We pay people to handle household objects while a camera films them, so that robot arms can learn from the recordings. We need a handheld data collection gripper: one hand holds it and closes two fingers on an object under the camera. Our own technicians keep the grippers running.

1. Quantity: 300 a year.
2. The holding hand alone works it. The operator must feel how hard the object is gripped, and it must open when let go. No cable or supply beyond the camera's own.
3. Objects: up to 75 mm wide and 0.5 kg, from a sheet of paper to a cup, without marking them. Each finger presses with 15 N for a pull of 60 N at most.
4. From the palm to the pulling fingers: no more than 100 mm when open.
5. Fingertips at least 110 mm ahead of the main body, to reach into boxes.
6. It carries our GoPro HERO13 Black with ultra wide lens, 183 g. The camera is held by two mounting fingers, 3.2 mm thick at 6.5 mm pitch, with an M5 cross screw. Its lens sits 19.5 mm to one side of them but must lie on the gripper's centre line. Tilt at least 70 degrees up and down, set without tools.
7. The finger opening must be recoverable from the video alone.
8. With camera: within 260 mm long, 200 mm wide and 240 mm high, and under 1 kg. Empty, it stands by itself on a surface sloping 5 degrees.
9. It survives a squeeze of 150 N, and an upward knock of 60 N under the front of a finger's mounting.
10. Indoor use among crumbs and dust, about 2,000 squeezes a day; storage in a van at up to 50 °C.
11. Worn fingers and tired return parts are changed on site with hex keys, without opening the body.

The designer's answer:

## What the hand has to deliver

The operator must feel the grip, so the finger's pull drives the fingers directly. A motor would need a supply and would hide the force.

A 75 mm object needs room to enter. I take 44.5 mm of travel for each finger: 89 mm between the finger mounts and 83 mm between the tips.

The 100 mm span limits the pull. At mid-trigger the grip is about 43 mm deep, the pulled trigger stays 4.5 mm proud, and 35 mm of stroke brings the span to 82 mm. At the trigger's lower end it is about 90 mm.

- **Working pull:** 2 × 15 N × 44.5/35 = 38 N, plus 10 N of return spring, is 48 N before friction.
- **Full squeeze:** 150 N gives 150 × 35/(2 × 44.5) = 59 N at each finger, springs ignored.
- **Payload:** 0.5 kg weighs 5 N. Two fingers at 15 N hold it with a friction coefficient of 0.17.

## Turning a rearward pull into two closing fingers

| Choice | Alternative | Why it loses |
|---|---|---|
| Plate with two straight slanted tracks | Two 60 mm links from trigger to fingers | They fit the stroke, but nearly closed they stand 59 mm long by 10 mm across: 15 N at each finger needs 2 × 15 × 59/10 = 177 N |
| Ball rails | Plain slides | Tip load and drive lie 135 mm apart. On a slide only as long as the 29 mm ball block, a friction of 0.2 would eat more than half of the drive and hide the feel of the grip |
| Soft ribbed fingers | Hard jaws with pads | Pads don't wrap round a cup |
| Marks seen by the camera | Position sensor | It needs a supply and a second record |

The tracks keep the ratio constant over the stroke. Each guides a 10 mm ball bearing in a 10.4 mm slot. That play lets a finger shift about 0.6 mm, but the film records where the finger really is.

At full squeeze each roller carries 150/(2 × 0.786) = 95 N. With the fingers open it acts about 40 mm out on the plate's arm. Two walls of 3.8 × 7.4 mm share it. The rear one is free over about 40 mm and the front one over about 56, so the rear one takes some 70 N: 70 N × 20 mm / 17.8 mm³ = 79 MPa. That is too much for printed PETG and easy for 6061-T6, which yields at 240 MPa or more, so the cam plate is milled and hard anodised.

## Guides sized by moments

The trigger is pulled 36 to 40 mm below the rollers, which push back, so 150 N makes 5.4 to 6.0 N m. A size 9 short block is rated at about 7 N m in this direction and a size 7 at about 3, so size 9 it is. Near the trigger's lower end, about 50 mm below the rollers, 150 N makes 7.5 N m, too much for the short block. The trigger must get the long size 9 block, rated at over twice as much; it is 11 mm longer, so its rail and the room behind it have to be worked out.

Both finger blocks share one 165 mm rail across the front. Side by side when closed and 44.5 mm further out when open, they set the 174 mm body width. The knock acts 55 mm ahead of this rail: 60 N × 55 mm = 3.3 N m, well inside the block's rating of about 12 N m about the rail. But the rail pries on its screws: 60 N × 51 mm / 4.5 mm = 680 N in all. Unless the nearest 3 mm inserts are shown to hold that, the lid must be thickened for longer ones.

The harder case is a full squeeze on a rigid object 90 mm ahead of the body: 59 N × 135 mm, less 75 N × 11 mm, is about 7 N m. That leaves no margin, and at the tip, 123 mm ahead, it is about 9 N m, too much: these blocks must be long ones too, on a longer rail in a body up to 22 mm wider, which stays within 200 mm. The soft finger should give way first, which a test must show.

## Opening again

Two springs of 0.45 mm wire, 6 mm across and 80 mm free, work between 54.5 and 19.5 mm. At about 0.085 N/mm each, together they press with 4 N released and 10 N pulled. Wire stress at 5 N is 8 × 5 × 5.55/(π × 0.45³) = 780 MPa before the curvature correction and about 870 after it. Whether the wire lasts at 2,000 squeezes a day has to be worked out.

The trigger's neck stops on the front end of its floor slot. In closing, the finger mounts meet 1 mm before the slot or tracks end. If the trigger slips from the hand, the fingers run on; the tracks are 1.6 mm longer at the open end, so that the plate's arms catch them.

## Pinching paper and holding a cup

Each finger is a TPU wedge 113.5 mm long and 25 mm high: a face, a bowed back and 15 slanted ribs. The last part of the face is toed in by 3 mm, so the tips meet first and are sprung before the mounts stop them. I estimate 8 N on paper, 10 N on a 2 mm plate and the full 15 N from 6 mm. For 15 N on paper too, the toe-in must grow to 6 mm: 8 N × 6/3 = 16 N. That rests on my estimate and narrows the opening between the tips to 77 mm, 1 mm a side for a 75 mm object, so trial fingers must show both the force and the entry before the mould is made.

## The camera and what it reads

The camera's mounting fingers sit between three prongs, squeezed by a thumb screw and a captive nut. The pivot lies 19.5 mm left of centre, seen from the front, which puts the lens on the centre line.

Each finger cap carries a square ArUco mark, 15.9 mm wide and engraved; the white filling it needs isn't in the model yet. The two numbers differ, so software can tell the fingers apart. The camera runs on its own cell; there are no cables or hoses.

## How each piece is made

At 300 a year the large shells don't justify moulds, and printing allows inserts, slots and pockets in one piece. PETG softens near 80 °C; PLA would leave little margin over a 50 °C van.

| Piece | Material | Process and what it asks |
|---|---|---|
| Lid, housing | PETG | Printed flat; counterbores bridged without support |
| Grip with foot | PETG | Printed upright |
| Trigger | PETG | Printed on its side, so that it bends along the layers |
| Camera mount | PETG | Printed on its front face, for the same reason |
| Finger holders, caps | PETG | Printed flat, holes upright |
| Cam plate, carriers | 6061-T6 | Milled from flat bar; round inside corners |
| Fingers | TPU | Injection moulded; draft, no slides, one shape for both sides |
| Return springs | Spring steel | Coiled, ends closed |
| Guide pins | 6061-T6 | Turned, socket broached |

Bought: rails and blocks, 623 bearings, spacers, inserts, screws, camera, thumb screw and nut. Screws at the rails, blocks and trigger have a nylon patch, because liquid lockers craze PETG.

## Building it and getting back in

1. Screw both rails under the lid; add the trigger block and cam plate.
2. Slide on each carrier with its block, then fit its roller.
3. Screw on the housing, then the trigger from below.
4. Feed the springs through the rear wall and close it with the guide pins.
5. Screw on the grip through holes in the lid.
6. Fit holders, fingers and caps, then the camera mount, which covers those holes, and the camera.

Seven screws release a finger, and its holder with it. A 4 mm key releases a spring. Reaching the rollers means removing the camera mount, grip, springs, trigger and housing first.

## Check against the brief

| Need | Verdict |
|---|---|
| 1. 300 a year | Met by these processes; not costed |
| 2. One hand, feel, self-opening | Direct drive met; return from 4 N against guide friction to be tested |
| 3. Objects and force | 83 mm opening met; whether a 75 mm object still enters easily at 77 is to be tested. 15 N from 6 mm thickness up, for 48 N of pull plus friction: to be tested; **missed on thinner work**, 8 N on paper. Marking to be tested |
| 4. Span | Met, about 90 mm at worst |
| 5. Reach | Met, 123 mm; 72 mm of it is clear of the finger mounts |
| 6. Camera | Met: lens central, 80 degrees down and 97 up. But at 80 down the lens glass itself lands on the lid: the mount needs a stop between 70 and 80 |
| 7. Opening from video | Marks in view with the camera upright, but not when it is tilted far up or down: **missed** there; reading to be tested. Question to the buyer: will grips be filmed at such tilts? |
| 8. Size, mass, standing | 230 × 174 × 213 mm with the camera upright, at most about 258 long or 218 high when it is tilted back: met. About 870 g: prints 275 at 0.8 g/cm³, fingers 88, camera with lens 183, metal parts 327. To be weighed, since solid prints would take it past 1 kg. Foot laid out for 10 degrees, to be tested; it won't stand loaded |
| 9. Squeeze and knock | **Missed** if the trigger is pulled near its lower end, where its block is overloaded, or a rigid object is squeezed at the fingertips, which overloads the finger blocks. To be tested: all three ball blocks (the trigger's has little margin even higher up), and the rail screws' 3 mm inserts in the lid |
| 10. Dirt, duty, heat | To be tested. The front window is open and only the blocks have wipers, so a cover for it has to be worked out; screw clamp in warm PETG may relax |
| 11. Service | Met for fingers and springs; not for rollers and rails |

The catch for a slipped trigger is also untested.

Open points, not yet in the model that follows:

- Fingers with more toe-in: hold up release, as the mould depends on them.
- Stronger trigger and finger guides: hold up release, as the body must make room for them.
- Tilt stop on the camera mount: holds up release, as the glass takes the blow without it.
- White filling of the marks: holds up release, as they are dark on dark without it.
- Cover for the front window: holds up release, as crumbs reach the rails and tracks without it.
- Buyer's answer on filming tilts: holds up release, as the opening can't be read from the video there.

design.py (build123d, millimetres) builds the pieces and their assembly, and ends with product, the parts list, where each made piece names the folder of its shop programs. Its other words: bodies: what moves as one, the first standing still; joins: how the copies of a body hold; joints: a tree, each at 0 in the pose drawn; after: joints that move first; holds_by: the pair that keeps a setting, or hand, or load; stops: copies that meet at the end of a range; loops: pins that close a linkage; springs: their two ends; order: each copy with the way it comes from, and how far; show: about six seconds of the product at work; comes_out: pulls right out; along: threaded on before the wire is fixed; bends: pressed aside as the other moves; yearly: how many are made in a year; spec: the ratings, loads, sizes and flows of such a product; drives: what moves each axis; tools: tool points with their payload. Part 1 of 2:

FILE: design.py
"""Handheld data collection gripper: a trigger pulls a cam plate with two slanted tracks, which closes two fin-ray fingers under a camera."""
import functools
import math

from build123d import *


# Levels above the sole
GRIP_H, FLOOR_T, WINDOW_H, LID_T = 104, 5, 15, 5
FLOOR_Z = GRIP_H + FLOOR_T
LID_Z = FLOOR_Z + WINDOW_H
TOP_Z = LID_Z + LID_T

# Fits of printed pieces, and the holes for M3 button heads and heat-set inserts
PUSH, RUN, LEAD = 0.15, 0.5, 0.4  # a side where pieces locate, a side where they pass, lead-in chamfer
M3, CLEAR_D, HEAD_D, HEAD_DEPTH, INSERT_D = 3, 3.4, 6.3, 1.8, 4
COARSE_D = 3.6  # ISO 273 coarse, in the housing, where the screws only clamp and must take up the scatter of two prints
SHORT_INSERT, MID_INSERT, LONG_INSERT = 3, 4, 5.7
LAYER, OVERHANG = 0.2, 48  # seats lie at whole layers; roofs lean no further from upright

# Housing and lid
BODY_HALF, REAR_HALF, BODY_L, SHOULDER_Y = 87, 63.5, 95, 22
FRONT_R, SHOULDER_R, REAR_R, BODY_CHAMFER = 2, 6, 10, 1
WALL, WINDOW_HALF = 3, 83
POST_W, POST_L, POST_CHAMFER, POST_R = 10, 5, 2.6, 0.8
POST_SCREW, POST_SINK_D = (0, POST_L / 2), 7.2  # its countersink breaks out through the front as a low arch
POST_SCREW_D, POST_SCREW_L, POST_HEAD_D, POST_PILOT = 2.5, 12, 4.7, 2
BOSS_D = 9
CASE_SCREWS = [(s * x, y) for x, y in ((79, 30), (69, 59), (27.5, 90)) for s in (1, -1)]
CASE_SEAT = 3
LIP_W, LIP_H, LIP_FROM = 1.6, 2, 59  # spigot of the lid inside the walls
FENCE_W, FENCE_H = 1.6, 1.2  # ribs that the rails are set against

# MGN9 rail and MGN9C block, to the catalogue
RAIL_W, RAIL_H, RAIL_PITCH, RAIL_HOLE, RAIL_SINK, RAIL_SEAT = 9, 6.5, 20, 3.5, 6, 3
RACE_Z, RACE_R, RACE_PLAY = 4.6, 0.8, 0.02
BLOCK_W, BLOCK_L, BLOCK_STEEL_L, GUIDE_H, BLOCK_GAP = 20, 28.9, 18.9, 10, 2
BLOCK_ALONG, BLOCK_ACROSS, BLOCK_THREAD = 10, 15, 3
BLOCK_HOLES = [(i * BLOCK_ALONG / 2, j * BLOCK_ACROSS / 2) for i in (1, -1) for j in (1, -1)]
BLOCK_Z = LID_Z - GUIDE_H
BLOCK_SCREW_L, TIP_CLEAR = 5, 0.5  # every block screw bears on a milled seat and ends short of the thread's floor
BLOCK_SEAT_Z = BLOCK_Z + BLOCK_THREAD - TIP_CLEAR - BLOCK_SCREW_L
FINGER_RAIL_L, FINGER_RAIL_Y, FINGER_RAIL_HOLES = 165, 10, 8
TRIGGER_RAIL_L, TRIGGER_RAIL_Y, TRIGGER_RAIL_HOLES, TRIGGER_BLOCK_Y = 70, 54, 4, 38

# Cam: the trigger's STROKE moves each finger by TRAVEL, so a pull of 48 N, less 10 N of spring, drives each with 15 N
TRAVEL = 44.5
STROKE = 35
LOBE_X, LOBE_Y, LOBE_R = 10, 10.5, 9
ROLLER_Y = LOBE_Y + STROKE
TRACK = [(LOBE_X, LOBE_Y), (LOBE_X + TRAVEL, ROLLER_Y)]
ROLLER_D, ROLLER_W, ROLLER_RING_D, ROLLER_RACE_D = 10, 4, 5.2, 5.8  # ball bearing 623
CAM_SLOT_W = ROLLER_D + 0.4
OVERTRAVEL = 1  # tracks and trigger slot run on, so that the holders meet first
RUN_OUT = 1.6  # at the open end, where the cam's arms catch the fingers when the trigger snaps back
CAM_Z, CAM_T = FLOOR_Z + 0.6, 7.4
ROLLER_Z = CAM_Z + 3.6
WEB_REAR, NOTCH_R, CROTCH_R = 48, 3.5, 5.5  # inside corners between the lobes and behind the tracks
SEAT_FRONT, SEAT_R, MORTISE_R = 20, 3.5, 1.6

# Return springs: each is fed through the rear wall of the closed case into a barrel of the cam plate, and its guide pin is screwed in after it
SPRING_X, SPRING_Z, SPRING_D, SPRING_WIRE, SPRING_COILS, SPRING_FREE = 17.5, 115, 6, 0.45, 30, 80
BARREL_FRONT, BARREL_OUT, BARREL_TOP, BARREL_D, BARREL_END = 29.5, SPRING_X + 5, 120, 6.6, 1.5
LUG_Y, LUG_W = 85.5, 14
SPRING_Y = BARREL_FRONT + BARREL_END
SPRING_FITTED = LUG_Y - SPRING_Y
PIN_D, PIN_L, PIN_HEAD_D, PIN_HEAD_T, PIN_THREAD_L = 4.4, 17, 11, 2.5, BODY_L - LUG_Y
M8, M8_PITCH, RELIEF_D, RELIEF_W, PIN_INSERT_D, PIN_INSERT = 8, 1.25, 6.4, 1.5, 9, 8
PIN_KEY, PIN_FLATS, PIN_SOCKET, PIN_PILOT = 4, 4.1, 3, 4  # hexagon key, its socket across flats, depths of socket and pilot hole

# Finger group: x outward from the face on which the two holders meet, y from the housing's front
HOLDER_Z, HOLDER_FLOOR, FINGER_H, CAP_T = 91.6, 6.4, 25, 5.6
FINGER_Z = HOLDER_Z + HOLDER_FLOOR
FINGER_MID, CAP_Z = FINGER_Z + FINGER_H / 2, FINGER_Z + FINGER_H
MOUNT_OUT, MOUNT_BACK, MOUNT_KNEE = 38.5, -1, -20.5
ROOT_Y, TIP_Y, TIP_W = -9.5, -123, 3.2
EAR, EAR_R = (33.5, -45.5), 5
KEY_R, KEY_BITE = 3.4, 0.4  # the pillar on the holder's ear presses into a notch in the finger's back
ROOT_SCREW_Y = -13.5
CORE_W, ROOT_CORE_L, BACK_CORE = 3, 19, [(33.8, -20), (32.4, -37)]  # cored out under the cap
ROOT_SCREWS = [(5, ROOT_SCREW_Y), (EAR[0], ROOT_SCREW_Y)]
FINGER_SCREWS = [*ROOT_SCREWS, EAR]
SPACER_D, SPACER_BORE, SPACER_MOUTH = 5, 3.2, 5.4  # the root screws clamp on spacers, which the waists of the drafted holes grip
NOSE_PITCH, NOSE_Y = 7.7, -5.2
NOSE_SCREWS = [(EAR[0] - k * NOSE_PITCH, NOSE_Y) for k in range(4)]
# The last third of each face meets first and is sprung by TOE before the holders meet: about 8 N on paper, 10 N on a plate of 2 mm, 15 N from 6 mm
TOE, TOE_FROM, TOE_TO, TOE_BLEND = 3, -53, -85, 300
BACK = [(TIP_W - TOE, TIP_Y), (28, -68), (MOUNT_OUT, ROOT_Y)]  # tip, crown, root
FACE_T, RIB_T, CELL_R, SKIN_R = 2, 0.8, 0.7, 0.8
# The mould parts at one edge; the ejector half holds the outside and the long blades, the sprue half only short ones with more draft
SKIN_DRAFT, BLADE_DRAFT, LONG_BLADE = 1, 2, 15  # the shop prints no TPU, so the fingers are moulded
HOLLOW = [(30, -17.5), (19.5, -76), (FACE_T - TOE, -119)]  # inside of the finger's back: root, middle, tip
RIBS = [(-23, 4), (-26.5, 7), (-30, 10), (-33.5, 13), (-37, 16), (-41, 20), (-46, 24), (-51, 28), (-56, 33),
        (-62, 37), (-68, 41), (-75.5, 45), (-83.5, 49), (-94, 54), (-106, 58)]  # place on the face, slant
# The opening is read off two engraved marks, ArUco 4 x 4 numbers 0 and 1; rows from the rear, cells from the left
MARK_AT, MARK_CELL, MARK_FRAME, MARK_DEPTH = (19.5, -18.5), 2.6, 1.6, 2 * LAYER
RIGHT_MARK, LEFT_MARK = ("0100", "1100", "1010", "1101"), ("0101", "1001", "1111", "0000")
CARRIER_IN, NOSE_OUT, KERB_Z = 5.7, 36.7, 112
FINGER_BLOCK_X = 21
RISER_Y, TAPER_Y, ARM_R, CARRIER_R, SADDLE_W = 24.5, 14.5, 4.3, 1, BLOCK_W + 0.1  # the taper keeps a finger that overruns off the front screw boss
CARRIER_PLAN = [(CARRIER_IN, ROOT_Y), (CARRIER_IN, ROLLER_Y + ARM_R), (LOBE_X + ARM_R, ROLLER_Y + ARM_R), (NOSE_OUT, TAPER_Y), (NOSE_OUT, ROOT_Y)]
SADDLE_FRONT, SADDLE_BACK = FINGER_RAIL_Y - SADDLE_W / 2, FINGER_RAIL_Y + SADDLE_W / 2
ARM_Z, ARM_TOP = CAM_Z + CAM_T + RUN, LID_Z - RUN
ARM_HOLES = [(12, 30), (21, 30), (13, 38)]  # they lighten the arm

# Trigger, as (y, z)
TRIGGER_W, TRIGGER_TOP, TRIGGER_Z, TRIGGER_R, TRIGGER_CHAMFER = 10, 100.5, 58, 3, 1.2
TRIGGER_FACE = [(10, TRIGGER_TOP), (12.5, 80), (9.5, TRIGGER_Z)]
FLUTE_BACK, FLUTE_W, FLUTE_DEPTH = 5.5, 2.5, 0.6
NECK_FRONT, NECK_REAR = 17, 52  # the released blade still reaches the grip, so no finger gets behind it
TENON_L, TENON_H, TENON_CORNER = 4.5, 4, 1
TRIGGER_SCREWS, TRIGGER_SEAT_Z = [(0, 27), (0, 38)], 93.3

# Grip and foot
FOOT_T, FOOT_FRONT, FOOT_HALF, FOOT_R, FOOT_EDGE = 4.6, 7.5, 28.5, 7, 1.2
FLARE_R, HEEL_SHARE = 10, 0.15
FOOT_SIDE = [(29, 50), (27.5, 68), (24, 82), (17.5, 94), (10, 103), (0, 107)]
RIM_H = 2
GRIP_ROWS = [(FOOT_T + FLARE_R, 28.5, 63, 104), (28, 28, 62, 103.5), (42, 26.5, 58.5, 102), (56, 25, 52.5, 99.5),  # z, width, front, back
             (68, 23.5, 48, 97), (79, 22.5, 46, 95), (91, 25.5, 45.5, 94), (GRIP_H - RIM_H, 35, 45, 94.5)]
SCOOP_ROWS = [(49, 53, 22), (63, 53, 22), (77, 52.5, 22), (91, 50.5, 23), (105, 46, 26)]  # z, front and radius of the flatter face behind the trigger fingers
GRIP_SLOT_W = 11.4
GRIP_SCREWS = [(s * 10, y) for y in (69, 82) for s in (1, -1)]
GRIP_SEAT = 2.6
PEGS, PEG_D, PEG_H = [(11, 60), (-11, 60)], 4, 2.4
PEG_HOLE_D = PEG_D + 2 * PUSH
PEG_SLOT_L = PEG_HOLE_D + 2 * RUN

# Camera mount: three prongs for the GoPro two-finger foot, M5
PLATE_W, PLATE_FRONT, PLATE_T, PLATE_CORNER = 80, 65, 4, 4
PLATE_SCREWS = [(35, 70), (-35, 70), (35, 90), (0, 90), (-35, 90)]
PIVOT_X, PIVOT_H, PRONG_R, PRONGS_W = -19.5, 24.5, 8, 19
PIVOT_Y = PLATE_FRONT + PRONG_R
PIVOT = (PIVOT_X, PIVOT_Y, TOP_Z + PIVOT_H)
TAB_T, TAB_PITCH, TAB_R, M5, M5_CLEAR = 3.2, 6.5, 5, 5, 5.3
TAB_SLOT, TAB_SLOT_DEPTH, TAB_SLOT_R = 3.4, 9, 1.2
TILT_UP, TILT_DOWN = -97.5, 80.6
STAY_H, STAY_SIDE, STAY_BACK, STAY_R = 9.5, 5, 12, 1
NUT_FLATS, NUT_T, NUT_DEPTH = 8, 4.7, 3.4  # ISO 4032 M5
NUT_RIB_R, NUT_RIB_BITE = 0.6, 0.1  # the bite of each of three ribs

# Camera, from its pivot
CAMERA_W, CAMERA_H, CAMERA_R, CAMERA_EDGE = 70.5, 49, 8, 2.2
CAMERA_LEFT, CAMERA_FRONT, CAMERA_BACK, CAMERA_BOTTOM = -36, -16, 9, 9
CAMERA_X, CAMERA_Y, CAMERA_Z = CAMERA_LEFT + CAMERA_W / 2, (CAMERA_FRONT + CAMERA_BACK) / 2, CAMERA_BOTTOM + CAMERA_H / 2
FRONT_SCREEN, FRONT_SCREEN_X, REAR_SCREEN, SCREEN_R, SCREEN_T = (30.4, 39.6), -14.6, (62, 41), 4, 0.8
LENS_X, LENS_Z, LENS_W, LENS_R, LENS_L = -PIVOT_X, 42.2, 33.6, 9, 11
BAYONET_D, BAYONET_L, BAYONET_LUGS = 20, 4, (24, 8, 1.5)
BEZEL_D, BEZEL_H, GLASS_D, GLASS_RISE = 28, 1.2, 24, 3.2
COLLAR_D, COLLAR_L, STEM_D, STEM_L, KNOB_D, KNOB_END, STUD_L = 9.3, 2.2, 7.4, 23.5, 17, 34.2, 20.3

UP = (Align.CENTER, Align.CENTER, Align.MIN)
DOWN = (Align.CENTER, Align.CENTER, Align.MAX)


def level(z):
    return Plane.XY.offset(z)


def both(half):
    """A symmetric outline from its right half."""
    return [*half, *[(-x, y) for x, y in reversed(half) if x]]


def slab(x0, x1, y0, y1, z0, z1, mode=Mode.ADD):
    with Locations((x0, y0, z0)):
        Box(x1 - x0, y1 - y0, z1 - z0, align=Align.MIN, mode=mode)


def holes(points, d, mouth, end, lead=0):
    """Upright holes from the level of their mouth to that of their end, with a lead-in."""
    with Locations(*[Location((x, y, mouth), (0 if end > mouth else 180, 0, 0)) for x, y in points]):
        Cylinder(d / 2, abs(end - mouth), align=UP, mode=Mode.SUBTRACT)
        if lead:
            Cone(d / 2 + lead, d / 2, lead, align=UP, mode=Mode.SUBTRACT)


def teardrop(d):
    """Section of a hole that lies while the piece is printed, with a pointed roof toward +X."""
    lean = math.radians(OVERHANG)
    with BuildSketch(mode=Mode.PRIVATE) as drop:
        with BuildLine():
            x, y = d / 2 * math.sin(lean), d / 2 * math.cos(lean)
            Polyline((x, -y), (d / 2 / math.sin(lean), 0), (x, y))
            ThreePointArc((x, y), (-d / 2, 0), (x, -y))
        make_face()
    return drop.sketch


def teardrops(points, d, z0, z1):
    for x, y in points:
        extrude(Location((x, y, z0)) * teardrop(d), z1 - z0, mode=Mode.SUBTRACT)


def sunk_from_below(points, seat, top):
    """Counterbored holes on the bed side: a slot and then a square, one layer each, let the seat be bridged without support."""
    holes(points, HEAD_D, 0, seat)
    holes(points, COARSE_D, seat, top)
    with Locations(*[(x, y, seat) for x, y in points]):
        Box(HEAD_D + PUSH, COARSE_D + PUSH, LAYER, align=UP, mode=Mode.SUBTRACT)
        Box(COARSE_D + PUSH, COARSE_D + PUSH, 2 * LAYER, align=UP, mode=Mode.SUBTRACT)


def at(shapes, axis, value):
    """The edges or vertices that lie wholly at one place along an axis."""
    return ShapeList(s for s in shapes if all(abs(c.dot(axis.direction) - value) < 0.01 for c in (s.bounding_box().min, s.bounding_box().max)))


def rail_holes(count):
    return [(k - (count - 1) / 2) * RAIL_PITCH for k in range(count)]


RAIL_SCREWS = [(x, FINGER_RAIL_Y) for x in rail_holes(FINGER_RAIL_HOLES)] + [(0, TRIGGER_RAIL_Y + y) for y in rail_holes(TRIGGER_RAIL_HOLES)]
CAM_SCREWS = [(across, TRIGGER_BLOCK_Y + along) for along, across in BLOCK_HOLES]
CARRIER_SCREWS = [(FINGER_BLOCK_X + along, FINGER_RAIL_Y + across) for along, across in BLOCK_HOLES]


def body_plan(inset=0):
    with BuildSketch() as plan:
        Polygon(*both([(BODY_HALF, 0), (BODY_HALF, SHOULDER_Y), (REAR_HALF, BODY_L)]), align=None)
        if inset:
            offset(amount=-inset, kind=Kind.INTERSECTION)
        front, shoulder, rear = [row[0].Y for row in plan.vertices().group_by(Axis.Y)]
        fillet(at(plan.vertices(), Axis.Y, rear), REAR_R - inset)
        fillet(at(plan.vertices(), Axis.Y, shoulder), SHOULDER_R - inset)
        fillet(at(plan.vertices(), Axis.Y, front), FRONT_R)
    return plan.sketch


def make_housing():
    height = FLOOR_T + WINDOW_H
    with BuildPart() as housing:
        extrude(body_plan(), height)
        chamfer(at(housing.edges(), Axis.Z, 0), LEAD)
        # The room, open to the front
        with BuildSketch(level(FLOOR_T)):
            add(body_plan(WALL))
            Rectangle(2 * WINDOW_HALF, 2 * BODY_L, mode=Mode.INTERSECT)
            Rectangle(2 * WINDOW_HALF, SHOULDER_Y)
            with Locations((SPRING_X, LUG_Y), (-SPRING_X, LUG_Y)):
                Rectangle(LUG_W, PIN_THREAD_L, align=(Align.CENTER, Align.MIN), mode=Mode.SUBTRACT)
            with Locations(*CASE_SCREWS):
                Circle(BOSS_D / 2, mode=Mode.SUBTRACT)
        extrude(amount=WINDOW_H, mode=Mode.SUBTRACT)
        # The lugs take the M8 inserts of the guide pins; a spring passes through the thread
        for s in (1, -1):
            mouth = Plane(origin=(s * SPRING_X, BODY_L, SPRING_Z - GRIP_H), x_dir=(0, 0, 1), z_dir=(0, -1, 0))
            extrude(mouth * teardrop(PIN_INSERT_D), PIN_THREAD_L, mode=Mode.SUBTRACT)
        # A countersunk screw ties the floor to the lid's post, so that the finger rail stiffens both
        holes([POST_SCREW], POST_SCREW_D + 2 * PUSH, 0, FLOOR_T, (POST_SINK_D - POST_SCREW_D) / 2 - PUSH)
        # The springs return the trigger against the front end of this slot
        slab(-TRIGGER_W / 2 - RUN, TRIGGER_W / 2 + RUN, NECK_FRONT, NECK_REAR + STROKE + OVERTRAVEL, 0, FLOOR_T, Mode.SUBTRACT)
        sunk_from_below(CASE_SCREWS, CASE_SEAT, height)
        holes(GRIP_SCREWS, COARSE_D, 0, FLOOR_T)
        holes(GRIP_SCREWS, HEAD_D, FLOOR_T, GRIP_SEAT)
        # One peg of the grip locates in a round hole; the other clocks it in a slot that points at the first
        with BuildSketch():
            with Locations(PEGS[0]):
                Circle(PEG_HOLE_D / 2)
            with Locations(PEGS[1]):
                SlotOverall(PEG_SLOT_L, PEG_HOLE_D)
        extrude(amount=PEG_H + RUN, mode=Mode.SUBTRACT)
        chamfer(at(housing.edges(Select.LAST), Axis.Z, 0), LEAD)
    return housing.part


def make_lid():
    with BuildPart() as lid:
        extrude(body_plan(), LID_T)
        chamfer(at(lid.edges(), Axis.Z, LID_T), BODY_CHAMFER)
        # Spigot, broken at the screw bosses and behind the springs
        with BuildSketch():
            add(body_plan(WALL + 2 * PUSH))
            add(body_plan(WALL + 2 * PUSH + LIP_W), mode=Mode.SUBTRACT)
            Rectangle(2 * BODY_HALF, 2 * LIP_FROM, mode=Mode.SUBTRACT)
            Rectangle(2 * SPRING_X + LUG_W, 2 * BODY_L, mode=Mode.SUBTRACT)
            with Locations(*CASE_SCREWS):
                Circle(BOSS_D / 2 + 2 * PUSH, mode=Mode.SUBTRACT)
        extrude(amount=-LIP_H)
        chamfer(at(lid.edges(), Axis.Z, -LIP_H), LEAD)
        # Fences behind the finger rail and beside the trigger rail
        fence_y = FINGER_RAIL_Y + RAIL_W / 2
        slab(-FINGER_RAIL_L / 2, FINGER_RAIL_L / 2, fence_y, fence_y + FENCE_W, -FENCE_H, 0)
        slab(RAIL_W / 2, RAIL_W / 2 + FENCE_W, TRIGGER_RAIL_Y, TRIGGER_RAIL_Y + TRIGGER_RAIL_L / 2, -FENCE_H, 0)
        # The middle post: with the trigger out, the cam's lobes stop on its bevels and the finger blocks stay on their rail
        with BuildSketch() as post:
            Polygon(*both([(POST_W / 2, 0), (POST_W / 2, POST_L - POST_CHAMFER), (POST_W / 2 - POST_CHAMFER, POST_L)]), align=None)
            fillet(at(post.vertices(), Axis.Y, 0), POST_R)
        extrude(amount=-WINDOW_H)
        holes([POST_SCREW], POST_PILOT, -WINDOW_H, POST_SCREW_L - 2 - WINDOW_H)
        holes(RAIL_SCREWS + CASE_SCREWS, INSERT_D, 0, SHORT_INSERT + 1)
        holes(PLATE_SCREWS, INSERT_D, LID_T, 0)
        # A driver reaches the grip's screws here, under the camera mount
        holes(GRIP_SCREWS, HEAD_D, LID_T, 0, LEAD)
    return lid.part


def cam_plan():
    with BuildSketch() as plan:
        SlotArc(Edge.make_line(*TRACK), 2 * LOBE_R)
        mirror(about=Plane.YZ)
        notch = (0, LOBE_Y - math.sqrt((LOBE_R + NOTCH_R) ** 2 - LOBE_X ** 2))
        Polygon(*both([notch, TRACK[0], (BARREL_OUT, SEAT_FRONT), (BARREL_OUT, WEB_REAR)]), align=None)
        with Locations(notch):
            Circle(NOTCH_R, mode=Mode.SUBTRACT)
        fillet([v for v in plan.vertices() if math.isclose(abs(v.X), BARREL_OUT) and v.Y < WEB_REAR - CROTCH_R], CROTCH_R)
        fillet(at(plan.vertices(), Axis.Y, WEB_REAR), CARRIER_R)
    return plan.sketch


def track_ends():
    inner, outer = map(Vector, TRACK)
    along = (outer - inner).normalized()
    return inner - along * OVERTRAVEL, outer + along * RUN_OUT


def cam_tracks():
    inner, outer = track_ends()
    with BuildSketch() as tracks:
        SlotCenterPoint((inner + outer) / 2, outer, CAM_SLOT_W)
        mirror(about=Plane.YZ)
    return tracks.sketch


def cam_seat():
    with BuildSketch() as seat:
        with Locations((0, SEAT_FRONT)):
            RectangleRounded(SADDLE_W, WEB_REAR + 2 * SEAT_R - SEAT_FRONT, SEAT_R, align=(Align.CENTER, Align.MIN))
    return seat.sketch


def cam_mortise():
    with BuildSketch() as mortise:
        with Locations((0, NECK_FRONT + TENON_L / 2)):
            RectangleRounded(TRIGGER_W + 2 * PUSH, TENON_L + 2 * PUSH, MORTISE_R)
    return mortise.sketch


def make_cam_plate():
    """Aluminium, since the four block screws carry the trigger's whole moment, 5.4 N m at a squeeze of 150 N"""
    seat, top = BLOCK_Z - CAM_Z, BARREL_TOP - CAM_Z
    with BuildPart() as plate:
        extrude(cam_plan(), top)
        # Only the spring barrels rise above the tracks, either side of the seat for the block
        with BuildSketch(level(CAM_T)):
            Rectangle(2 * BODY_HALF, 2 * BODY_L)
            with Locations((0, BARREL_FRONT)):
                Rectangle(2 * BARREL_OUT, BODY_L, align=(Align.CENTER, Align.MIN), mode=Mode.SUBTRACT)
        extrude(amount=top, mode=Mode.SUBTRACT)
        extrude(level(seat) * cam_seat(), top, mode=Mode.SUBTRACT)
        chamfer([e for e in at(plate.edges(), Axis.Z, top).filter_by(Axis.Y) if abs(e.center().X) < SPRING_X], LEAD)
        extrude(cam_tracks(), CAM_T, dir=(0, 0, 1), mode=Mode.SUBTRACT)
        with Locations(*[Location((s * SPRING_X, WEB_REAR, SPRING_Z - CAM_Z), (90, 0, 0)) for s in (1, -1)]):
            Cylinder(BARREL_D / 2, WEB_REAR - SPRING_Y, align=UP, mode=Mode.SUBTRACT)
            Cone(BARREL_D / 2 + LEAD, BARREL_D / 2, LEAD, align=UP, mode=Mode.SUBTRACT)
        # Mortise and two holes tapped M3 for the trigger
        extrude(cam_mortise(), CAM_T, mode=Mode.SUBTRACT)
        chamfer(at(plate.edges(Select.LAST), Axis.Z, 0), LEAD)
        holes(TRIGGER_SCREWS, M3, 0, seat)
        holes(CAM_SCREWS, CLEAR_D, 0, seat)
        holes(CAM_SCREWS, HEAD_D, 0, BLOCK_SEAT_Z - CAM_Z)
    return plate.part


def make_trigger():
    """Its origin is level with the shoulder that bears on the cam plate."""
    side = Plane(origin=(0, 0, -CAM_Z), x_dir=(0, 1, 0), z_dir=(1, 0, 0))
    with BuildPart() as trigger:
        with BuildSketch(side) as blade:
            with BuildLine():
                ThreePointArc(*TRIGGER_FACE)
                Polyline(TRIGGER_FACE[-1], (NECK_REAR, TRIGGER_Z), (NECK_REAR, CAM_Z), (NECK_FRONT, CAM_Z), (NECK_FRONT, TRIGGER_TOP), TRIGGER_FACE[0])
            make_face()
            fillet(at(blade.vertices(), Axis.Y, TRIGGER_Z), TRIGGER_R)
        extrude(amount=TRIGGER_W / 2, both=True)
        rim = at(trigger.edges(), Axis.X, TRIGGER_W / 2) + at(trigger.edges(), Axis.X, -TRIGGER_W / 2)
        chamfer([e for e in rim if e.center().Z < TRIGGER_TOP - CAM_Z - 1], TRIGGER_CHAMFER)
        # A flute down each side sets off the finger bar
        with BuildSketch(side.offset(TRIGGER_W / 2 - FLUTE_DEPTH), side.offset(-TRIGGER_W / 2)):
            with Locations((TRIGGER_FACE[0][0] + FLUTE_BACK, TRIGGER_Z)):
                Rectangle(FLUTE_W, TRIGGER_TOP - TRIGGER_Z, align=Align.MIN)
        extrude(amount=FLUTE_DEPTH, mode=Mode.SUBTRACT)
        # The tenon's corners clear the round ones of the milled mortise
        with BuildSketch() as tenon:
            with Locations((0, NECK_FRONT + TENON_L / 2)):
                Rectangle(TRIGGER_W, TENON_L)
            chamfer(tenon.vertices(), TENON_CORNER)
        extrude(amount=TENON_H)
        chamfer(at(trigger.edges(), Axis.Z, TENON_H), LEAD)
        teardrops(TRIGGER_SCREWS, CLEAR_D, TRIGGER_SEAT_Z - CAM_Z, 0)
        teardrops(TRIGGER_SCREWS, HEAD_D, TRIGGER_Z - CAM_Z, TRIGGER_SEAT_Z - CAM_Z)
    return trigger.part


def foot_plan():
    with BuildSketch() as plan:
        with BuildLine():
            corner = (FOOT_HALF, FOOT_FRONT)
            flank = Line(corner, FOOT_SIDE[0])
            heading = flank % 1
            heel = Spline(*both(FOOT_SIDE), tangents=[heading, (heading.X, -heading.Y)])
            Polyline(heel @ 1, (-FOOT_HALF, FOOT_FRONT), corner)
        make_face()
        fillet(at(plan.vertices(), Axis.Y, FOOT_FRONT), FOOT_R)
    return plan.sketch


def grip_section(z, width, front, back, grow=0):
    """A round front and back between flat cheeks; in the cove the front swells by grow, and the heel by less."""
    front_y, back_y, front_r, back_r = front + width / 2, back - width / 2, width / 2 + grow, width / 2 + grow * HEEL_SHARE
    lean = math.asin((front_r - back_r) / (back_y - front_y))
    a, b, c, d = both([(r * math.cos(lean), y + r * math.sin(lean)) for y, r in ((front_y, front_r), (back_y, back_r))])
    with BuildSketch(level(z)) as section:
        with BuildLine():
            Line(a, b)
            ThreePointArc(b, (0, back_y + back_r), c)
            Line(c, d)
            ThreePointArc(d, (0, front_y - front_r), a)
        make_face()
    return section.sketch


def scoop_section(z, front, radius):
    with BuildSketch(level(z)) as section:
        with Locations((0, front + radius)):
            with Locations((0, -radius * 1.5)):
                Rectangle(1.8 * radius, 2.4 * radius)
            Circle(radius, mode=Mode.SUBTRACT)
    return section.sketch


def make_grip():
    with BuildPart() as grip:
        extrude(foot_plan(), FOOT_T)
        fillet(at(grip.edges(), Axis.Z, FOOT_T), FOOT_EDGE)
        chamfer(at(grip.edges(), Axis.Z, 0), LEAD)
        # The cove that rises from the foot, then the handle
        turns = [math.radians(a) for a in range(80, -1, -16)]
        z, *base = GRIP_ROWS[0]
        loft([grip_section(z - FLARE_R * math.sin(t) / math.sin(turns[0]), *base, grow=FLARE_R * (1 - math.cos(t))) for t in turns])
        loft([grip_section(*row) for row in GRIP_ROWS])
        extrude(grip_section(*GRIP_ROWS[-1]), RIM_H)
        loft([scoop_section(*row) for row in SCOOP_ROWS], mode=Mode.SUBTRACT)
        # The slot that takes the pulled trigger
        slab(-GRIP_SLOT_W / 2, GRIP_SLOT_W / 2, 0, NECK_REAR + STROKE + OVERTRAVEL + RUN, TRIGGER_Z - 1, GRIP_H, Mode.SUBTRACT)
        with Locations(*[(x, y, GRIP_H) for x, y in PEGS]):
            Cylinder(PEG_D / 2, PEG_H, align=UP)
        chamfer(at(grip.edges(), Axis.Z, GRIP_H + PEG_H), LEAD)
        holes(GRIP_SCREWS, INSERT_D, GRIP_H, GRIP_H - LONG_INSERT - 1)
    return grip.part


def mount_plan():
    """The outline that finger holder and cap share."""
    with BuildSketch() as plan:
        with BuildLine():
            knee = Vector(0, MOUNT_KNEE)
            reach = knee - Vector(EAR)
            touch = Vector(EAR) + reach.normalized().rotate(Axis.Z, math.degrees(math.acos(EAR_R / reach.length))) * EAR_R
            Polyline((MOUNT_OUT, EAR[1]), (MOUNT_OUT, MOUNT_BACK), (0, MOUNT_BACK), knee, touch)
            ThreePointArc(touch, (EAR[0], EAR[1] - EAR_R), (MOUNT_OUT, EAR[1]))
        make_face()
        fillet(at(plan.vertices(), Axis.Y, MOUNT_KNEE), EAR_R)
        fillet(at(plan.vertices(), Axis.Y, MOUNT_BACK), 1.2)
    return plan.sketch


@functools.cache
def make_right_holder():
    seat, top = CAM_Z - HOLDER_Z, CAP_Z - HOLDER_Z
    with BuildPart() as holder:
        extrude(mount_plan(), top)
        chamfer(at(holder.edges(), Axis.Z, 0), LEAD)
        slab(0, MOUNT_OUT, TIP_Y, ROOT_Y, HOLDER_FLOOR, top, Mode.SUBTRACT)
        fillet(at(holder.edges(), Axis.Y, ROOT_Y).filter_by(Axis.Z), POST_R)
        # The pillar on the ear carries the cap and backs the finger; its screw runs right through it
        with BuildPart() as key:
            with Locations((*EAR, HOLDER_FLOOR)):
                Cylinder(KEY_R, FINGER_H, align=UP)
            chamfer(at(key.edges(), Axis.Z, top), LEAD)
        with BuildSketch(level(HOLDER_FLOOR)):
            with BuildLine():
                ThreePointArc(*BACK)
                Polyline(BACK[-1], (MOUNT_OUT + EAR_R, TIP_Y), BACK[0])
            make_face()
            with Locations(EAR):
                Circle(EAR_R, mode=Mode.INTERSECT)
        extrude(amount=FINGER_H)
        # The carrier's nose sits in the back wall, between the inner cheek and a low kerb
        slab(CARRIER_IN - PUSH, NOSE_OUT + PUSH, ROOT_Y, 0, seat, top, Mode.SUBTRACT)
        slab(NOSE_OUT, MOUNT_OUT, ROOT_Y, 0, KERB_Z - HOLDER_Z, top, Mode.SUBTRACT)
        chamfer(at(at(holder.edges(), Axis.Z, top), Axis.X, CARRIER_IN - PUSH) + at(at(holder.edges(), Axis.Z, KERB_Z - HOLDER_Z), Axis.X, NOSE_OUT + PUSH), LEAD)
        holes(NOSE_SCREWS, INSERT_D, seat, seat - LONG_INSERT - 3)
        holes(FINGER_SCREWS, INSERT_D, HOLDER_FLOOR, 0)
        holes([EAR], CLEAR_D, top, 0)
    return holder.part


def finger_cap(side, mark):
    with BuildPart() as cap:
        extrude(mount_plan(), CAP_T)
        chamfer(at(cap.edges(), Axis.Z, CAP_T), LEAD)
        holes(NOSE_SCREWS + FINGER_SCREWS, CLEAR_D, CAP_T, 0)
        holes(NOSE_SCREWS + FINGER_SCREWS, HEAD_D, CAP_T, CAP_T - HEAD_DEPTH)
        if side < 0:
            mirror(about=Plane.YZ, mode=Mode.REPLACE)
        # The mark is sunk but for its border, one cell wide, and the zeros of its code
        rows = [f"0{row}0" for row in ("0000", *mark, "0000")]
        size, middle = len(rows) * MARK_CELL + 2 * MARK_FRAME, (len(rows) - 1) / 2
        with BuildSketch(Plane(origin=(side * MARK_AT[0], MARK_AT[1], CAP_T))):
            Rectangle(size, size)
            with Locations(*[((i - middle) * MARK_CELL, (middle - j) * MARK_CELL) for j, row in enumerate(rows) for i, bit in enumerate(row) if bit == "0"]):
                Rectangle(MARK_CELL + 2 * PUSH, MARK_CELL + 2 * PUSH, mode=Mode.SUBTRACT)
            Circle(MARK_DEPTH)  # a dot at its centre
        extrude(amount=-MARK_DEPTH, mode=Mode.SUBTRACT)
    return cap.part


def make_right_cap():
    return finger_cap(1, RIGHT_MARK)


def carrier_plan():
    with BuildSketch() as plan:
        Polygon(*reversed(CARRIER_PLAN), align=None)
        fillet(plan.vertices(), CARRIER_R)
    return plan.sketch


@functools.cache
def make_right_carrier():
    """A saddle under the block: its nose carries the finger, its arm the cam roller. Aluminium, as a printed arm wouldn't bear a full squeeze"""
    arm, nose, top, roller = ARM_Z - CAM_Z, CAP_Z - CAM_Z, ARM_TOP - CAM_Z, (LOBE_X, ROLLER_Y)
    with BuildPart() as carrier:
        extrude(carrier_plan(), top)
        slab(0, MOUNT_OUT, ROOT_Y, SADDLE_FRONT, nose, top, Mode.SUBTRACT)
        slab(0, MOUNT_OUT, SADDLE_FRONT, SADDLE_BACK, BLOCK_Z - CAM_Z, top, Mode.SUBTRACT)
        chamfer(at(at(carrier.edges(), Axis.Z, top), Axis.Y, SADDLE_BACK) + at(at(carrier.edges(), Axis.Z, nose), Axis.Y, SADDLE_FRONT), LEAD)
        slab(0, MOUNT_OUT, RISER_Y, BODY_L, 0, arm, Mode.SUBTRACT)
        # The shoulder touches the roller's inner ring only; the hole through it is tapped M3
        with Locations((*roller, arm)):
            Cylinder(ROLLER_RING_D / 2, ARM_Z - ROLLER_Z - ROLLER_W, align=DOWN)
        holes([roller], M3, top, 0)
        holes(ARM_HOLES, HEAD_D, top, 0)
        holes(NOSE_SCREWS, CLEAR_D, nose, 0, LEAD)
        holes(CARRIER_SCREWS, CLEAR_D, 0, BLOCK_Z - CAM_Z)
        holes(CARRIER_SCREWS, HEAD_D, 0, BLOCK_SEAT_Z - CAM_Z)
    return carrier.part


def left_hand(right):
    with BuildPart() as left:
        add(right)
        mirror(about=Plane.YZ, mode=Mode.REPLACE)
    return left.part


def make_left_holder():
    return left_hand(make_right_holder())


def make_left_cap():
    return finger_cap(-1, LEFT_MARK)


def make_left_carrier():
    return left_hand(make_right_carrier())


def face_line(x, start, end):
    """The gripping face, or a line x behind it, from the root toward the tip."""
    return [(x, start), (x, TOE_FROM), (x - TOE, TOE_TO), (x - TOE, end)]


def finger_cells():
    with BuildSketch() as cells:
        with BuildLine():
            skin = FilletPolyline(*face_line(FACE_T, HOLLOW[0][1], HOLLOW[-1][1]), radius=TOE_BLEND)
            ThreePointArc(*reversed(HOLLOW))
            Line(HOLLOW[0], skin @ 0)
        make_face()
        with Locations(*[Location((FACE_T, y), -slant) for y, slant in RIBS]):
            Rectangle(2 * MOUNT_OUT, RIB_T, mode=Mode.SUBTRACT)
        blends = skin.edges().filter_by(GeomType.CIRCLE).vertices()
        fillet([v for v in cells.vertices() if all(v.distance_to(b) > 0.01 for b in blends)], CELL_R)
        with Locations((MOUNT_OUT / 2, ROOT_SCREW_Y)):
            SlotOverall(ROOT_CORE_L, CORE_W)
        SlotArc(Edge.make_line(*BACK_CORE), CORE_W)
        with Locations(*ROOT_SCREWS):
            Circle(SPACER_MOUTH / 2)
    return cells.sketch


def make_finger():
    """Fin-ray wedge: a thin face and a bowed back, tied by slanted ribs. Its origin is at half height.
    The left one is turned over, so the two drafted faces lean the same way and meet over their whole height."""
    lean, short_blade = FINGER_H / 2 * math.tan(math.radians(SKIN_DRAFT)), FINGER_H - LONG_BLADE
    short_draft = math.degrees(math.atan(LONG_BLADE / short_blade * math.tan(math.radians(BLADE_DRAFT))))
    with BuildPart() as finger:
        with BuildSketch(level(FINGER_H / 2)) as plan:
            with BuildLine():
                face = FilletPolyline(*face_line(-lean, ROOT_Y, TIP_Y), radius=TOE_BLEND)
                Line(face @ 1, BACK[0])
                ThreePointArc(*BACK)
                Line(BACK[-1], face @ 0)
            make_face()
            fillet(at(plan.vertices(), Axis.Y, ROOT_Y) + at(plan.vertices(), Axis.Y, TIP_Y), SKIN_R)
            with Locations(EAR):
                Circle(KEY_R - KEY_BITE, mode=Mode.SUBTRACT)
            fillet(plan.vertices().sort_by_distance((*EAR, 0))[:2], SKIN_R)
        extrude(amount=-FINGER_H, taper=SKIN_DRAFT)
        cells = level(-FINGER_H / 2) * finger_cells()
        extrude(cells, LONG_BLADE, dir=(0, 0, 1), taper=BLADE_DRAFT, mode=Mode.SUBTRACT)
        mirror(extrude(cells, short_blade, dir=(0, 0, 1), taper=short_draft, mode=Mode.PRIVATE), about=Plane.XY, mode=Mode.SUBTRACT)
    return finger.part


def make_camera_mount():
    left, right, back = PIVOT_X - PRONGS_W / 2, PIVOT_X + PRONGS_W / 2, PIVOT_Y + PRONG_R
    with BuildPart() as mount:
        with BuildSketch() as plate:
            with Locations((0, PLATE_FRONT)):
                Rectangle(PLATE_W, BODY_L - PLATE_FRONT, align=(Align.CENTER, Align.MIN))
            chamfer(plate.vertices(), PLATE_CORNER)
            fillet(plate.vertices(), 2)
        extrude(amount=PLATE_T)
        # The post, stayed to the rear and to the right
        with BuildSketch(Plane.YZ.offset(left)):
            Polygon((PLATE_FRONT, PLATE_T), (back + STAY_BACK, PLATE_T), (back, PLATE_T + STAY_H), (back, PIVOT_H), (PLATE_FRONT, PIVOT_H), align=None)
            with Locations((PIVOT_Y, PIVOT_H)):
                Circle(PRONG_R)
                Circle(M5_CLEAR / 2, mode=Mode.SUBTRACT)
        extrude(amount=PRONGS_W)
        fillet(at(at(mount.edges(), Axis.X, left), Axis.Z, PLATE_T), STAY_R)
        with BuildSketch(Plane.XZ.offset(-PLATE_FRONT)):
            Polygon((right, PLATE_T), (right + STAY_SIDE, PLATE_T), (right, PLATE_T + STAY_H), align=None)
        extrude(amount=-2 * PRONG_R)
        with BuildSketch(Plane.XZ.offset(-PLATE_FRONT)):
            with Locations((PIVOT_X, PIVOT_H + TAB_SLOT_DEPTH)):
                with GridLocations(TAB_PITCH, 0, 2, 1):
                    RectangleRounded(TAB_SLOT, 4 * TAB_SLOT_DEPTH, TAB_SLOT_R)
        extrude(amount=-2 * PRONG_R, mode=Mode.SUBTRACT)
        # Pocket for the nut, with three crush ribs that keep it when the thumb screw is out
        with BuildSketch(Plane.YZ.offset(left)):
            with Locations((PIVOT_Y, PIVOT_H)):
                RegularPolygon(NUT_FLATS / 2 + PUSH, 6, major_radius=False, rotation=30)
                with PolarLocations(NUT_FLATS / 2 - NUT_RIB_BITE + NUT_RIB_R, 3, 60):
                    Circle(NUT_RIB_R, mode=Mode.SUBTRACT)
        extrude(amount=NUT_DEPTH, mode=Mode.SUBTRACT)
        holes(PLATE_SCREWS, CLEAR_D, PLATE_T, 0)
        holes(PLATE_SCREWS, HEAD_D, PLATE_T, PLATE_T - HEAD_DEPTH)
    return mount.part


def ring(outside, bore, length, align=UP):
    with BuildPart() as tube:
        Cylinder(outside / 2, length, align=align)
        Cylinder(bore / 2, length, align=align, mode=Mode.SUBTRACT)
    return tube.part


def make_return_spring():
    return ring(SPRING_D, SPRING_D - 2 * SPRING_WIRE, SPRING_FITTED)


def make_guide_pin():
    """A screw plug with a nose that runs inside the spring. Its origin is under the head."""
    nose, flank = PIN_THREAD_L + PIN_L, (M8 - RELIEF_D) / 2
    with BuildPart() as pin:
        with BuildSketch(Plane.XZ):
            Polygon((0, -PIN_HEAD_T), (PIN_HEAD_D / 2, -PIN_HEAD_T), (PIN_HEAD_D / 2, 0), (RELIEF_D / 2, 0), (RELIEF_D / 2, RELIEF_W), (M8 / 2, RELIEF_W),
                    (M8 / 2, PIN_THREAD_L - flank), (RELIEF_D / 2, PIN_THREAD_L), (PIN_D / 2, PIN_THREAD_L), (PIN_D / 2, nose), (0, nose), align=None)
        revolve(axis=Axis.Z)
        chamfer(at(pin.edges(), Axis.Z, nose), 2 * LEAD)
        chamfer(at(pin.edges(), Axis.Z, -PIN_HEAD_T), LEAD)
        holes([(0, 0)], PIN_KEY, -PIN_HEAD_T, PIN_PILOT - PIN_HEAD_T)
        with BuildSketch(level(-PIN_HEAD_T)):
            RegularPolygon(PIN_FLATS / 2, 6, major_radius=False)
        extrude(amount=PIN_SOCKET, mode=Mode.SUBTRACT)
    return pin.part


# Bought parts

def make_rail(length, count):
    places = [(x, 0) for x in rail_holes(count)]
    with BuildPart() as rail:
        with BuildSketch(Plane.YZ) as section:
            Rectangle(RAIL_W, RAIL_H, align=(Align.CENTER, Align.MIN))
            chamfer(section.vertices(), 0.3)
            with Locations((RAIL_W / 2, RACE_Z), (-RAIL_W / 2, RACE_Z)):
                Circle(RACE_R, mode=Mode.SUBTRACT)
        extrude(amount=length / 2, both=True)
        holes(places, RAIL_HOLE, RAIL_H, 0)
        holes(places, RAIL_SINK, RAIL_H, RAIL_SEAT)
    return rail.part


def make_block():
    with BuildPart() as block:
        with Locations((0, 0, BLOCK_GAP)):
            Box(BLOCK_STEEL_L, BLOCK_W, GUIDE_H - BLOCK_GAP, align=UP)
            Box(BLOCK_L, BLOCK_W - 0.4, GUIDE_H - BLOCK_GAP - 0.3, align=UP)
        with BuildSketch(Plane.YZ):
            Rectangle(RAIL_W + 0.6, RAIL_H + 0.3, align=(Align.CENTER, Align.MIN))
            with Locations((RAIL_W / 2, RACE_Z), (-RAIL_W / 2, RACE_Z)):
                Circle(RACE_R - RACE_PLAY, mode=Mode.SUBTRACT)
        extrude(amount=BLOCK_L / 2, both=True, mode=Mode.SUBTRACT)
        holes(BLOCK_HOLES, M3, GUIDE_H, GUIDE_H - BLOCK_THREAD)
    return block.part


def bayonet(place, mode):
    with Locations(place):
        Cylinder(BAYONET_D / 2, BAYONET_L, align=UP, mode=mode)
        with Locations((0, 0, BAYONET_L)):
            Box(*BAYONET_LUGS, align=DOWN, mode=mode)


def make_camera():
    front, top, right = Plane.XZ.offset(-CAMERA_FRONT), CAMERA_BOTTOM + CAMERA_H, CAMERA_LEFT + CAMERA_W
    door_w, seam, shutter, grille, grille_z = 19, 0.6, (14, 13), (23, 9.5), 18.5
    with BuildPart() as camera:
        with BuildSketch(front):
            with Locations((CAMERA_X, CAMERA_Z)):
                RectangleRounded(CAMERA_W, CAMERA_H, CAMERA_R)
        extrude(amount=CAMERA_FRONT - CAMERA_BACK)
        fillet(at(camera.edges(), Axis.Y, CAMERA_FRONT) + at(camera.edges(), Axis.Y, CAMERA_BACK), CAMERA_EDGE)
        # Seam of the battery door, which wraps round the left side
        with BuildPart(mode=Mode.SUBTRACT):
            with Locations((CAMERA_LEFT, CAMERA_Y, CAMERA_Z)):
                Box(12, door_w, CAMERA_H)
                Box(9, door_w - 2 * seam, CAMERA_H, mode=Mode.SUBTRACT)
            with BuildSketch(front):
                with Locations((CAMERA_X, CAMERA_Z)):
                    RectangleRounded(CAMERA_W - 2, CAMERA_H - 2, CAMERA_R - 1)
            extrude(amount=CAMERA_FRONT - CAMERA_BACK, mode=Mode.SUBTRACT)
        # Gap at the door's hinge, door latch, shutter button and mode button
        with Locations((CAMERA_LEFT + 5.2, CAMERA_Y, top)):
            Box(1.6, door_w, 5, mode=Mode.SUBTRACT)
        with Locations((CAMERA_LEFT + 0.8, CAMERA_Y, CAMERA_BOTTOM + 5)):
            Box(2.2, door_w - 3, 1.6)
        with BuildSketch(level(top)):
            with Locations((FRONT_SCREEN_X, CAMERA_Y - 1)):
                RectangleRounded(*shutter, 4)
        extrude(amount=0.8)
        chamfer(at(camera.edges(), Axis.Z, top + 0.8), LEAD)
        with BuildSketch(level(top + 0.8)):
            with Locations((FRONT_SCREEN_X, CAMERA_Y - 1)):
                Circle(4.2)
                Circle(3.6, mode=Mode.SUBTRACT)
        extrude(amount=-0.2, mode=Mode.SUBTRACT)
        with BuildSketch(Plane.YZ.offset(right)):
            with Locations((CAMERA_Y, CAMERA_Z)):
                RectangleRounded(11, 13, 3)
        extrude(amount=0.7)
        holes([(0, -8)], 1, top, top - 1)
        # Slots of the heat sink under the lens
        with BuildSketch(front):
            with Locations((LENS_X - 1, grille_z)):
                RectangleRounded(grille[0] + 1.5, grille[1] + 1.5, 2)
        extrude(amount=-0.3, mode=Mode.SUBTRACT)
        with BuildSketch(front):
            with Locations((LENS_X - 1, grille_z)):
                with GridLocations(grille[0] / 8, 0, 8, 1):
                    SlotOverall(grille[1], 1.6, rotation=90)
        extrude(amount=-1.3, mode=Mode.SUBTRACT)
        # Front microphone, and the drain under the slots
        with BuildSketch(front):
            with Locations((LENS_X - 1, grille_z + 2.5)):
                Circle(0.9)
            with Locations((LENS_X - 1, grille_z - grille[1] / 2 - 1.7)):
                SlotOverall(grille[0], 0.8)
        extrude(amount=-2, mode=Mode.SUBTRACT)
        # Beds of the two screens
        with BuildSketch(front):
            with Locations((FRONT_SCREEN_X, CAMERA_Z)):
                RectangleRounded(*FRONT_SCREEN, SCREEN_R)
        extrude(amount=-SCREEN_T, mode=Mode.SUBTRACT)
        with BuildSketch(Plane.XZ.offset(-CAMERA_BACK)):
            with Locations((CAMERA_X, CAMERA_Z)):
                RectangleRounded(*REAR_SCREEN, SCREEN_R)
        extrude(amount=SCREEN_T, mode=Mode.SUBTRACT)
        # The swell behind the lens
        with BuildSketch(front):
            with Locations((LENS_X, LENS_Z)):
                RectangleRounded(LENS_W - 1, LENS_W - 1, LENS_R)
        extrude(amount=-4, taper=25)
        bayonet(Location((LENS_X, CAMERA_FRONT, LENS_Z), (90, 0, 0)), Mode.ADD)
        # The two folding fingers
        with BuildSketch(Plane.YZ.offset(TAB_PITCH / 2), Plane.YZ.offset(-TAB_PITCH / 2)):
            Rectangle(2 * TAB_R, CAMERA_BOTTOM, align=(Align.CENTER, Align.MIN))
            Circle(TAB_R)
            Circle(M5_CLEAR / 2, mode=Mode.SUBTRACT)
        extrude(amount=TAB_T / 2, both=True)
    return camera.part


def make_screen(size):
    with BuildPart() as screen:
        with BuildSketch():
            RectangleRounded(*size, SCREEN_R)
        extrude(amount=SCREEN_T)
    return screen.part


def make_lens_mod():
    with BuildPart() as lens:
        with BuildSketch():
            RectangleRounded(LENS_W, LENS_W, LENS_R)
        extrude(amount=LENS_L)
        fillet(at(lens.edges(), Axis.Z, LENS_L), 1)
        with BuildSketch(level(LENS_L)):
            RectangleRounded(LENS_W - 2.4, LENS_W - 2.4, LENS_R - 1.2)
            RectangleRounded(LENS_W - 3, LENS_W - 3, LENS_R - 1.5, mode=Mode.SUBTRACT)
        extrude(amount=-0.3, mode=Mode.SUBTRACT)
        with Locations((0, 0, LENS_L)):
            Cone(BEZEL_D / 2, GLASS_D / 2 + 0.5, BEZEL_H, align=UP)
        holes([(0, 0)], GLASS_D, LENS_L + BEZEL_H, LENS_L)
        bayonet(Location(), Mode.SUBTRACT)
    return lens.part


def make_lens_glass():
    with BuildPart() as glass:
        with BuildSketch(Plane.XZ):
            with BuildLine():
                Polyline((0, BEZEL_H + GLASS_RISE), (0, 0), (GLASS_D / 2, 0), (GLASS_D / 2, BEZEL_H))
                TangentArc((0, BEZEL_H + GLASS_RISE), (GLASS_D / 2, BEZEL_H), tangent=(1, 0))
            make_face()
        revolve(axis=Axis.Z)
    return glass.part

def make_thumb_screw():
    with BuildPart() as screw:
        with BuildSketch(Plane.XZ):
            with BuildLine():
                stem = Polyline((KNOB_D / 2, KNOB_END - 3), (KNOB_D / 2, KNOB_END - 0.6), (KNOB_D / 2 - 0.6, KNOB_END), (0, KNOB_END), (0, -STUD_L), (M5 / 2 - LEAD, -STUD_L),
                                (M5 / 2, LEAD - STUD_L), (M5 / 2, 0), (COLLAR_D / 2, 0), (COLLAR_D / 2, COLLAR_L), (STEM_D / 2, COLLAR_L + 1), (STEM_D / 2, STEM_L))
                TangentArc(stem @ 0, stem @ 1, tangent=(0, -1))
            make_face()
        revolve(axis=Axis.Z)
        with Locations((0, 0, STEM_L)):
            with PolarLocations(KNOB_D / 2 + 2.6, 4, 58):
                Cylinder(5.2, KNOB_END - STEM_L, align=UP, mode=Mode.SUBTRACT)
    return screw.part


def make_nut():
    with BuildPart() as nut:
        with BuildSketch():
            RegularPolygon(NUT_FLATS / 2, 6, major_radius=False)
            Circle(M5 / 2, mode=Mode.SUBTRACT)
        extrude(amount=NUT_T)
        Cone(NUT_FLATS / 2 + NUT_T, NUT_FLATS / 2 - PUSH, NUT_T, align=UP, mode=Mode.INTERSECT)
        Cone(NUT_FLATS / 2 - PUSH, NUT_FLATS / 2 + NUT_T, NUT_T, align=UP, mode=Mode.INTERSECT)
    return nut.part


def make_button_screw(length):
    """ISO 7380 M3."""
    with BuildPart() as screw:
        with BuildSketch(Plane.XZ):
            with BuildLine():
                shank = Polyline((1.3, 1.65), (0, 1.65), (0, -length), (M3 / 2 - 0.35, -length), (M3 / 2, 0.35 - length), (M3 / 2, 0), (2.85, 0), (2.85, 0.3))
                RadiusArc(shank @ 0, shank @ 1, 3)
            make_face()
        revolve(axis=Axis.Z)
        with BuildSketch(level(1.65)):
            RegularPolygon(1, 6, major_radius=False)
        extrude(amount=-1.1, mode=Mode.SUBTRACT)
    return screw.part


def make_cap_screw(length, head=3, key=2.5):
    """ISO 4762 M3; DIN 7984 has a head and a key of 2."""
    with BuildPart() as screw:
        Cylinder(2.75, head, align=UP)
        Cylinder(M3 / 2, length, align=DOWN)
        chamfer(at(screw.edges(), Axis.Z, head) + at(screw.edges(), Axis.Z, -length), 0.3)
        with BuildSketch(level(head)):
            RegularPolygon(key / 2, 6, major_radius=False)
        extrude(amount=-1.5, mode=Mode.SUBTRACT)
    return screw.part


def make_post_screw():
    """Its origin is the top of the head."""
    with BuildPart() as screw:
        Cylinder(POST_SCREW_D / 2, POST_SCREW_L, align=DOWN)
        chamfer(at(screw.edges(), Axis.Z, -POST_SCREW_L), LEAD)
        Cone(POST_SCREW_D / 2, POST_HEAD_D / 2, (POST_HEAD_D - POST_SCREW_D) / 2, align=DOWN)
        with BuildSketch():
            RegularPolygon(0.75, 6, major_radius=False)
        extrude(amount=-1, mode=Mode.SUBTRACT)
    return screw.part


def upright(points, z):
    return [Location((x, y, z)) for x, y in points]


def hanging(points, z):
    return [Location((x, y, z), (180, 0, 0)) for x, y in points]


def on_fingers(points):
    """Places in the finger group: all those of the right finger, then those of the left."""
    return [(s * (TRAVEL + x), y) for s in (1, -1) for x, y in points]


def on_camera(x, y, z):
    """A place on the camera that faces forward."""
    return Location(PIVOT) * Location((x, y, z), (90, 0, 0))


ROLLERS = on_fingers([(LOBE_X, ROLLER_Y)])

if __name__ == "__main__":
    finger, block, spring, pin = make_finger(), make_block(), make_return_spring(), make_guide_pin()
    short_insert, mid_insert, long_insert = (ring(INSERT_D, M3, length, DOWN) for length in (SHORT_INSERT, MID_INSERT, LONG_INSERT))
    screw = {length: make_button_screw(length) for length in (BLOCK_SCREW_L, 6, 8, 20, 25, 35)}
    rail_screw, roller_screw = make_cap_screw(6), make_cap_screw(10, 2, 2)
    spacer, pin_insert = ring(SPACER_D, SPACER_BORE, FINGER_H), ring(PIN_INSERT_D, M8, PIN_INSERT, DOWN)
    inner_ring, outer_ring = ring(ROLLER_RING_D, M3, ROLLER_W), ring(ROLLER_D, ROLLER_RACE_D, ROLLER_W)
    assembly = Compound(children=[
        Location((0, 0, LID_Z)) * make_lid(),  # Lid-1
        Location((0, 0, GRIP_H)) * make_housing(),  # Housing-1
        Location((0, 0, 0)) * make_grip(),  # Grip-1
        Location((0, 0, TOP_Z)) * make_camera_mount(),  # Camera mount-1
        Location((0, 0, CAM_Z)) * make_cam_plate(),  # Cam plate-1
        Location((0, 0, CAM_Z)) * make_trigger(),  # Trigger-1
        Location((TRAVEL, 0, CAM_Z)) * make_right_carrier(),  # Right carrier-1
        Location((-TRAVEL, 0, CAM_Z)) * make_left_carrier(),  # Left carrier-1
        Location((TRAVEL, 0, HOLDER_Z)) * make_right_holder(),  # Right holder-1
        Location((-TRAVEL, 0, HOLDER_Z)) * make_left_holder(),  # Left holder-1
        Location((TRAVEL, 0, CAP_Z)) * make_right_cap(),  # Right cap-1
        Location((-TRAVEL, 0, CAP_Z)) * make_left_cap(),  # Left cap-1
        Location((TRAVEL, 0, FINGER_MID)) * finger,  # Finger-1
        Location((-TRAVEL, 0, FINGER_MID), (0, 180, 0)) * finger,  # Finger-2
        *[place * spacer for place in upright(on_fingers(ROOT_SCREWS), FINGER_Z)],  # Spacer
        *[Location((s * SPRING_X, SPRING_Y, SPRING_Z), (-90, 0, 0)) * spring for s in (1, -1)],  # Return spring
        *[Location((s * SPRING_X, BODY_L, SPRING_Z), (90, 0, 0)) * pin for s in (1, -1)],  # Guide pin
        Location((0, FINGER_RAIL_Y, LID_Z), (180, 0, 0)) * make_rail(FINGER_RAIL_L, FINGER_RAIL_HOLES),  # Finger rail-1
        Location((0, TRIGGER_RAIL_Y, LID_Z), (180, 0, 90)) * make_rail(TRIGGER_RAIL_L, TRIGGER_RAIL_HOLES),  # Trigger rail-1
        *[place * block for place in hanging(on_fingers([(FINGER_BLOCK_X, FINGER_RAIL_Y)]), LID_Z)],  # Finger block
        Location((0, TRIGGER_BLOCK_Y, LID_Z), (180, 0, 90)) * block,  # Trigger block-1
        *[place * inner_ring for place in upright(ROLLERS, ROLLER_Z)],  # Roller inner ring
        *[place * outer_ring for place in upright(ROLLERS, ROLLER_Z)],  # Roller outer ring
        Location(PIVOT) * make_camera(),  # Camera-1
        on_camera(FRONT_SCREEN_X, CAMERA_FRONT + SCREEN_T, CAMERA_Z) * make_screen(FRONT_SCREEN),  # Front screen-1
        on_camera(CAMERA_X, CAMERA_BACK, CAMERA_Z) * make_screen(REAR_SCREEN),  # Rear screen-1
        on_camera(LENS_X, CAMERA_FRONT, LENS_Z) * make_lens_mod(),  # Lens mod-1
        on_camera(LENS_X, CAMERA_FRONT - LENS_L, LENS_Z) * make_lens_glass(),  # Lens glass-1
        Location(PIVOT) * Location((PRONGS_W / 2, 0, 0), (0, 90, 0)) * make_thumb_screw(),  # Thumb screw-1
        Location(PIVOT) * Location((NUT_DEPTH - PRONGS_W / 2, 0, 0), (0, -90, 0)) * make_nut(),  # Nut-1
        *[place * short_insert for place in hanging(RAIL_SCREWS + CASE_SCREWS, LID_Z)],  # Short insert
        *[place * mid_insert for place in upright(PLATE_SCREWS, TOP_Z)],  # Insert
        *[place * long_insert for place in upright(on_fingers(NOSE_SCREWS), CAM_Z) + hanging(on_fingers(FINGER_SCREWS), HOLDER_Z) + upright(GRIP_SCREWS, GRIP_H)],  # Long insert
        *[Location((s * SPRING_X, BODY_L, SPRING_Z), (-90, 0, 0)) * pin_insert for s in (1, -1)],  # Pin insert
        *[place * rail_screw for place in hanging(RAIL_SCREWS, LID_Z - RAIL_SEAT)],  # Rail screw
        *[place * screw[BLOCK_SCREW_L] for place in hanging(on_fingers(CARRIER_SCREWS) + CAM_SCREWS, BLOCK_SEAT_Z)],  # Block screw
        *[place * roller_screw for place in hanging(ROLLERS, ROLLER_Z)],  # Roller screw
        *[place * screw[20] for place in hanging(TRIGGER_SCREWS, TRIGGER_SEAT_Z) + hanging(CASE_SCREWS, GRIP_H + CASE_SEAT)],  # Case screw
        Location((*POST_SCREW, GRIP_H + (POST_SINK_D - POST_HEAD_D) / 2), (180, 0, 0)) * make_post_screw(),  # Post screw-1
        *[place * screw[8] for place in upright(GRIP_SCREWS, GRIP_H + GRIP_SEAT)],  # Grip screw
        *[place * screw[25] for place in upright(on_fingers(NOSE_SCREWS), CAP_Z + CAP_T - HEAD_DEPTH)],  # Nose screw
        *[place * screw[35] for place in upright(on_fingers(FINGER_SCREWS), CAP_Z + CAP_T - HEAD_DEPTH)],  # Finger screw
        *[place * screw[6] for place in upright(PLATE_SCREWS, TOP_Z + PLATE_T - HEAD_DEPTH)],  # Mount screw
    ])


def copies(name, first, last):
    return [f"{name}-{k}" for k in range(first, last + 1)]


def printed(folder):
    return {"folder": folder, "material": "PETG", "finish": "#45484b plastic"}


def put(names, way, travel=30):
    return {"put": names, "from": way, "travel": travel}


def nose_inserts(k):
    return copies("Long insert", 4 * k - 3, 4 * k)


def floor_inserts(k):
    return copies("Long insert", 3 * k + 6, 3 * k + 8)


def holder_inserts(k):
    return nose_inserts(k) + floor_inserts(k)


def spacers(k):
    return copies("Spacer", 2 * k - 1, 2 * k)
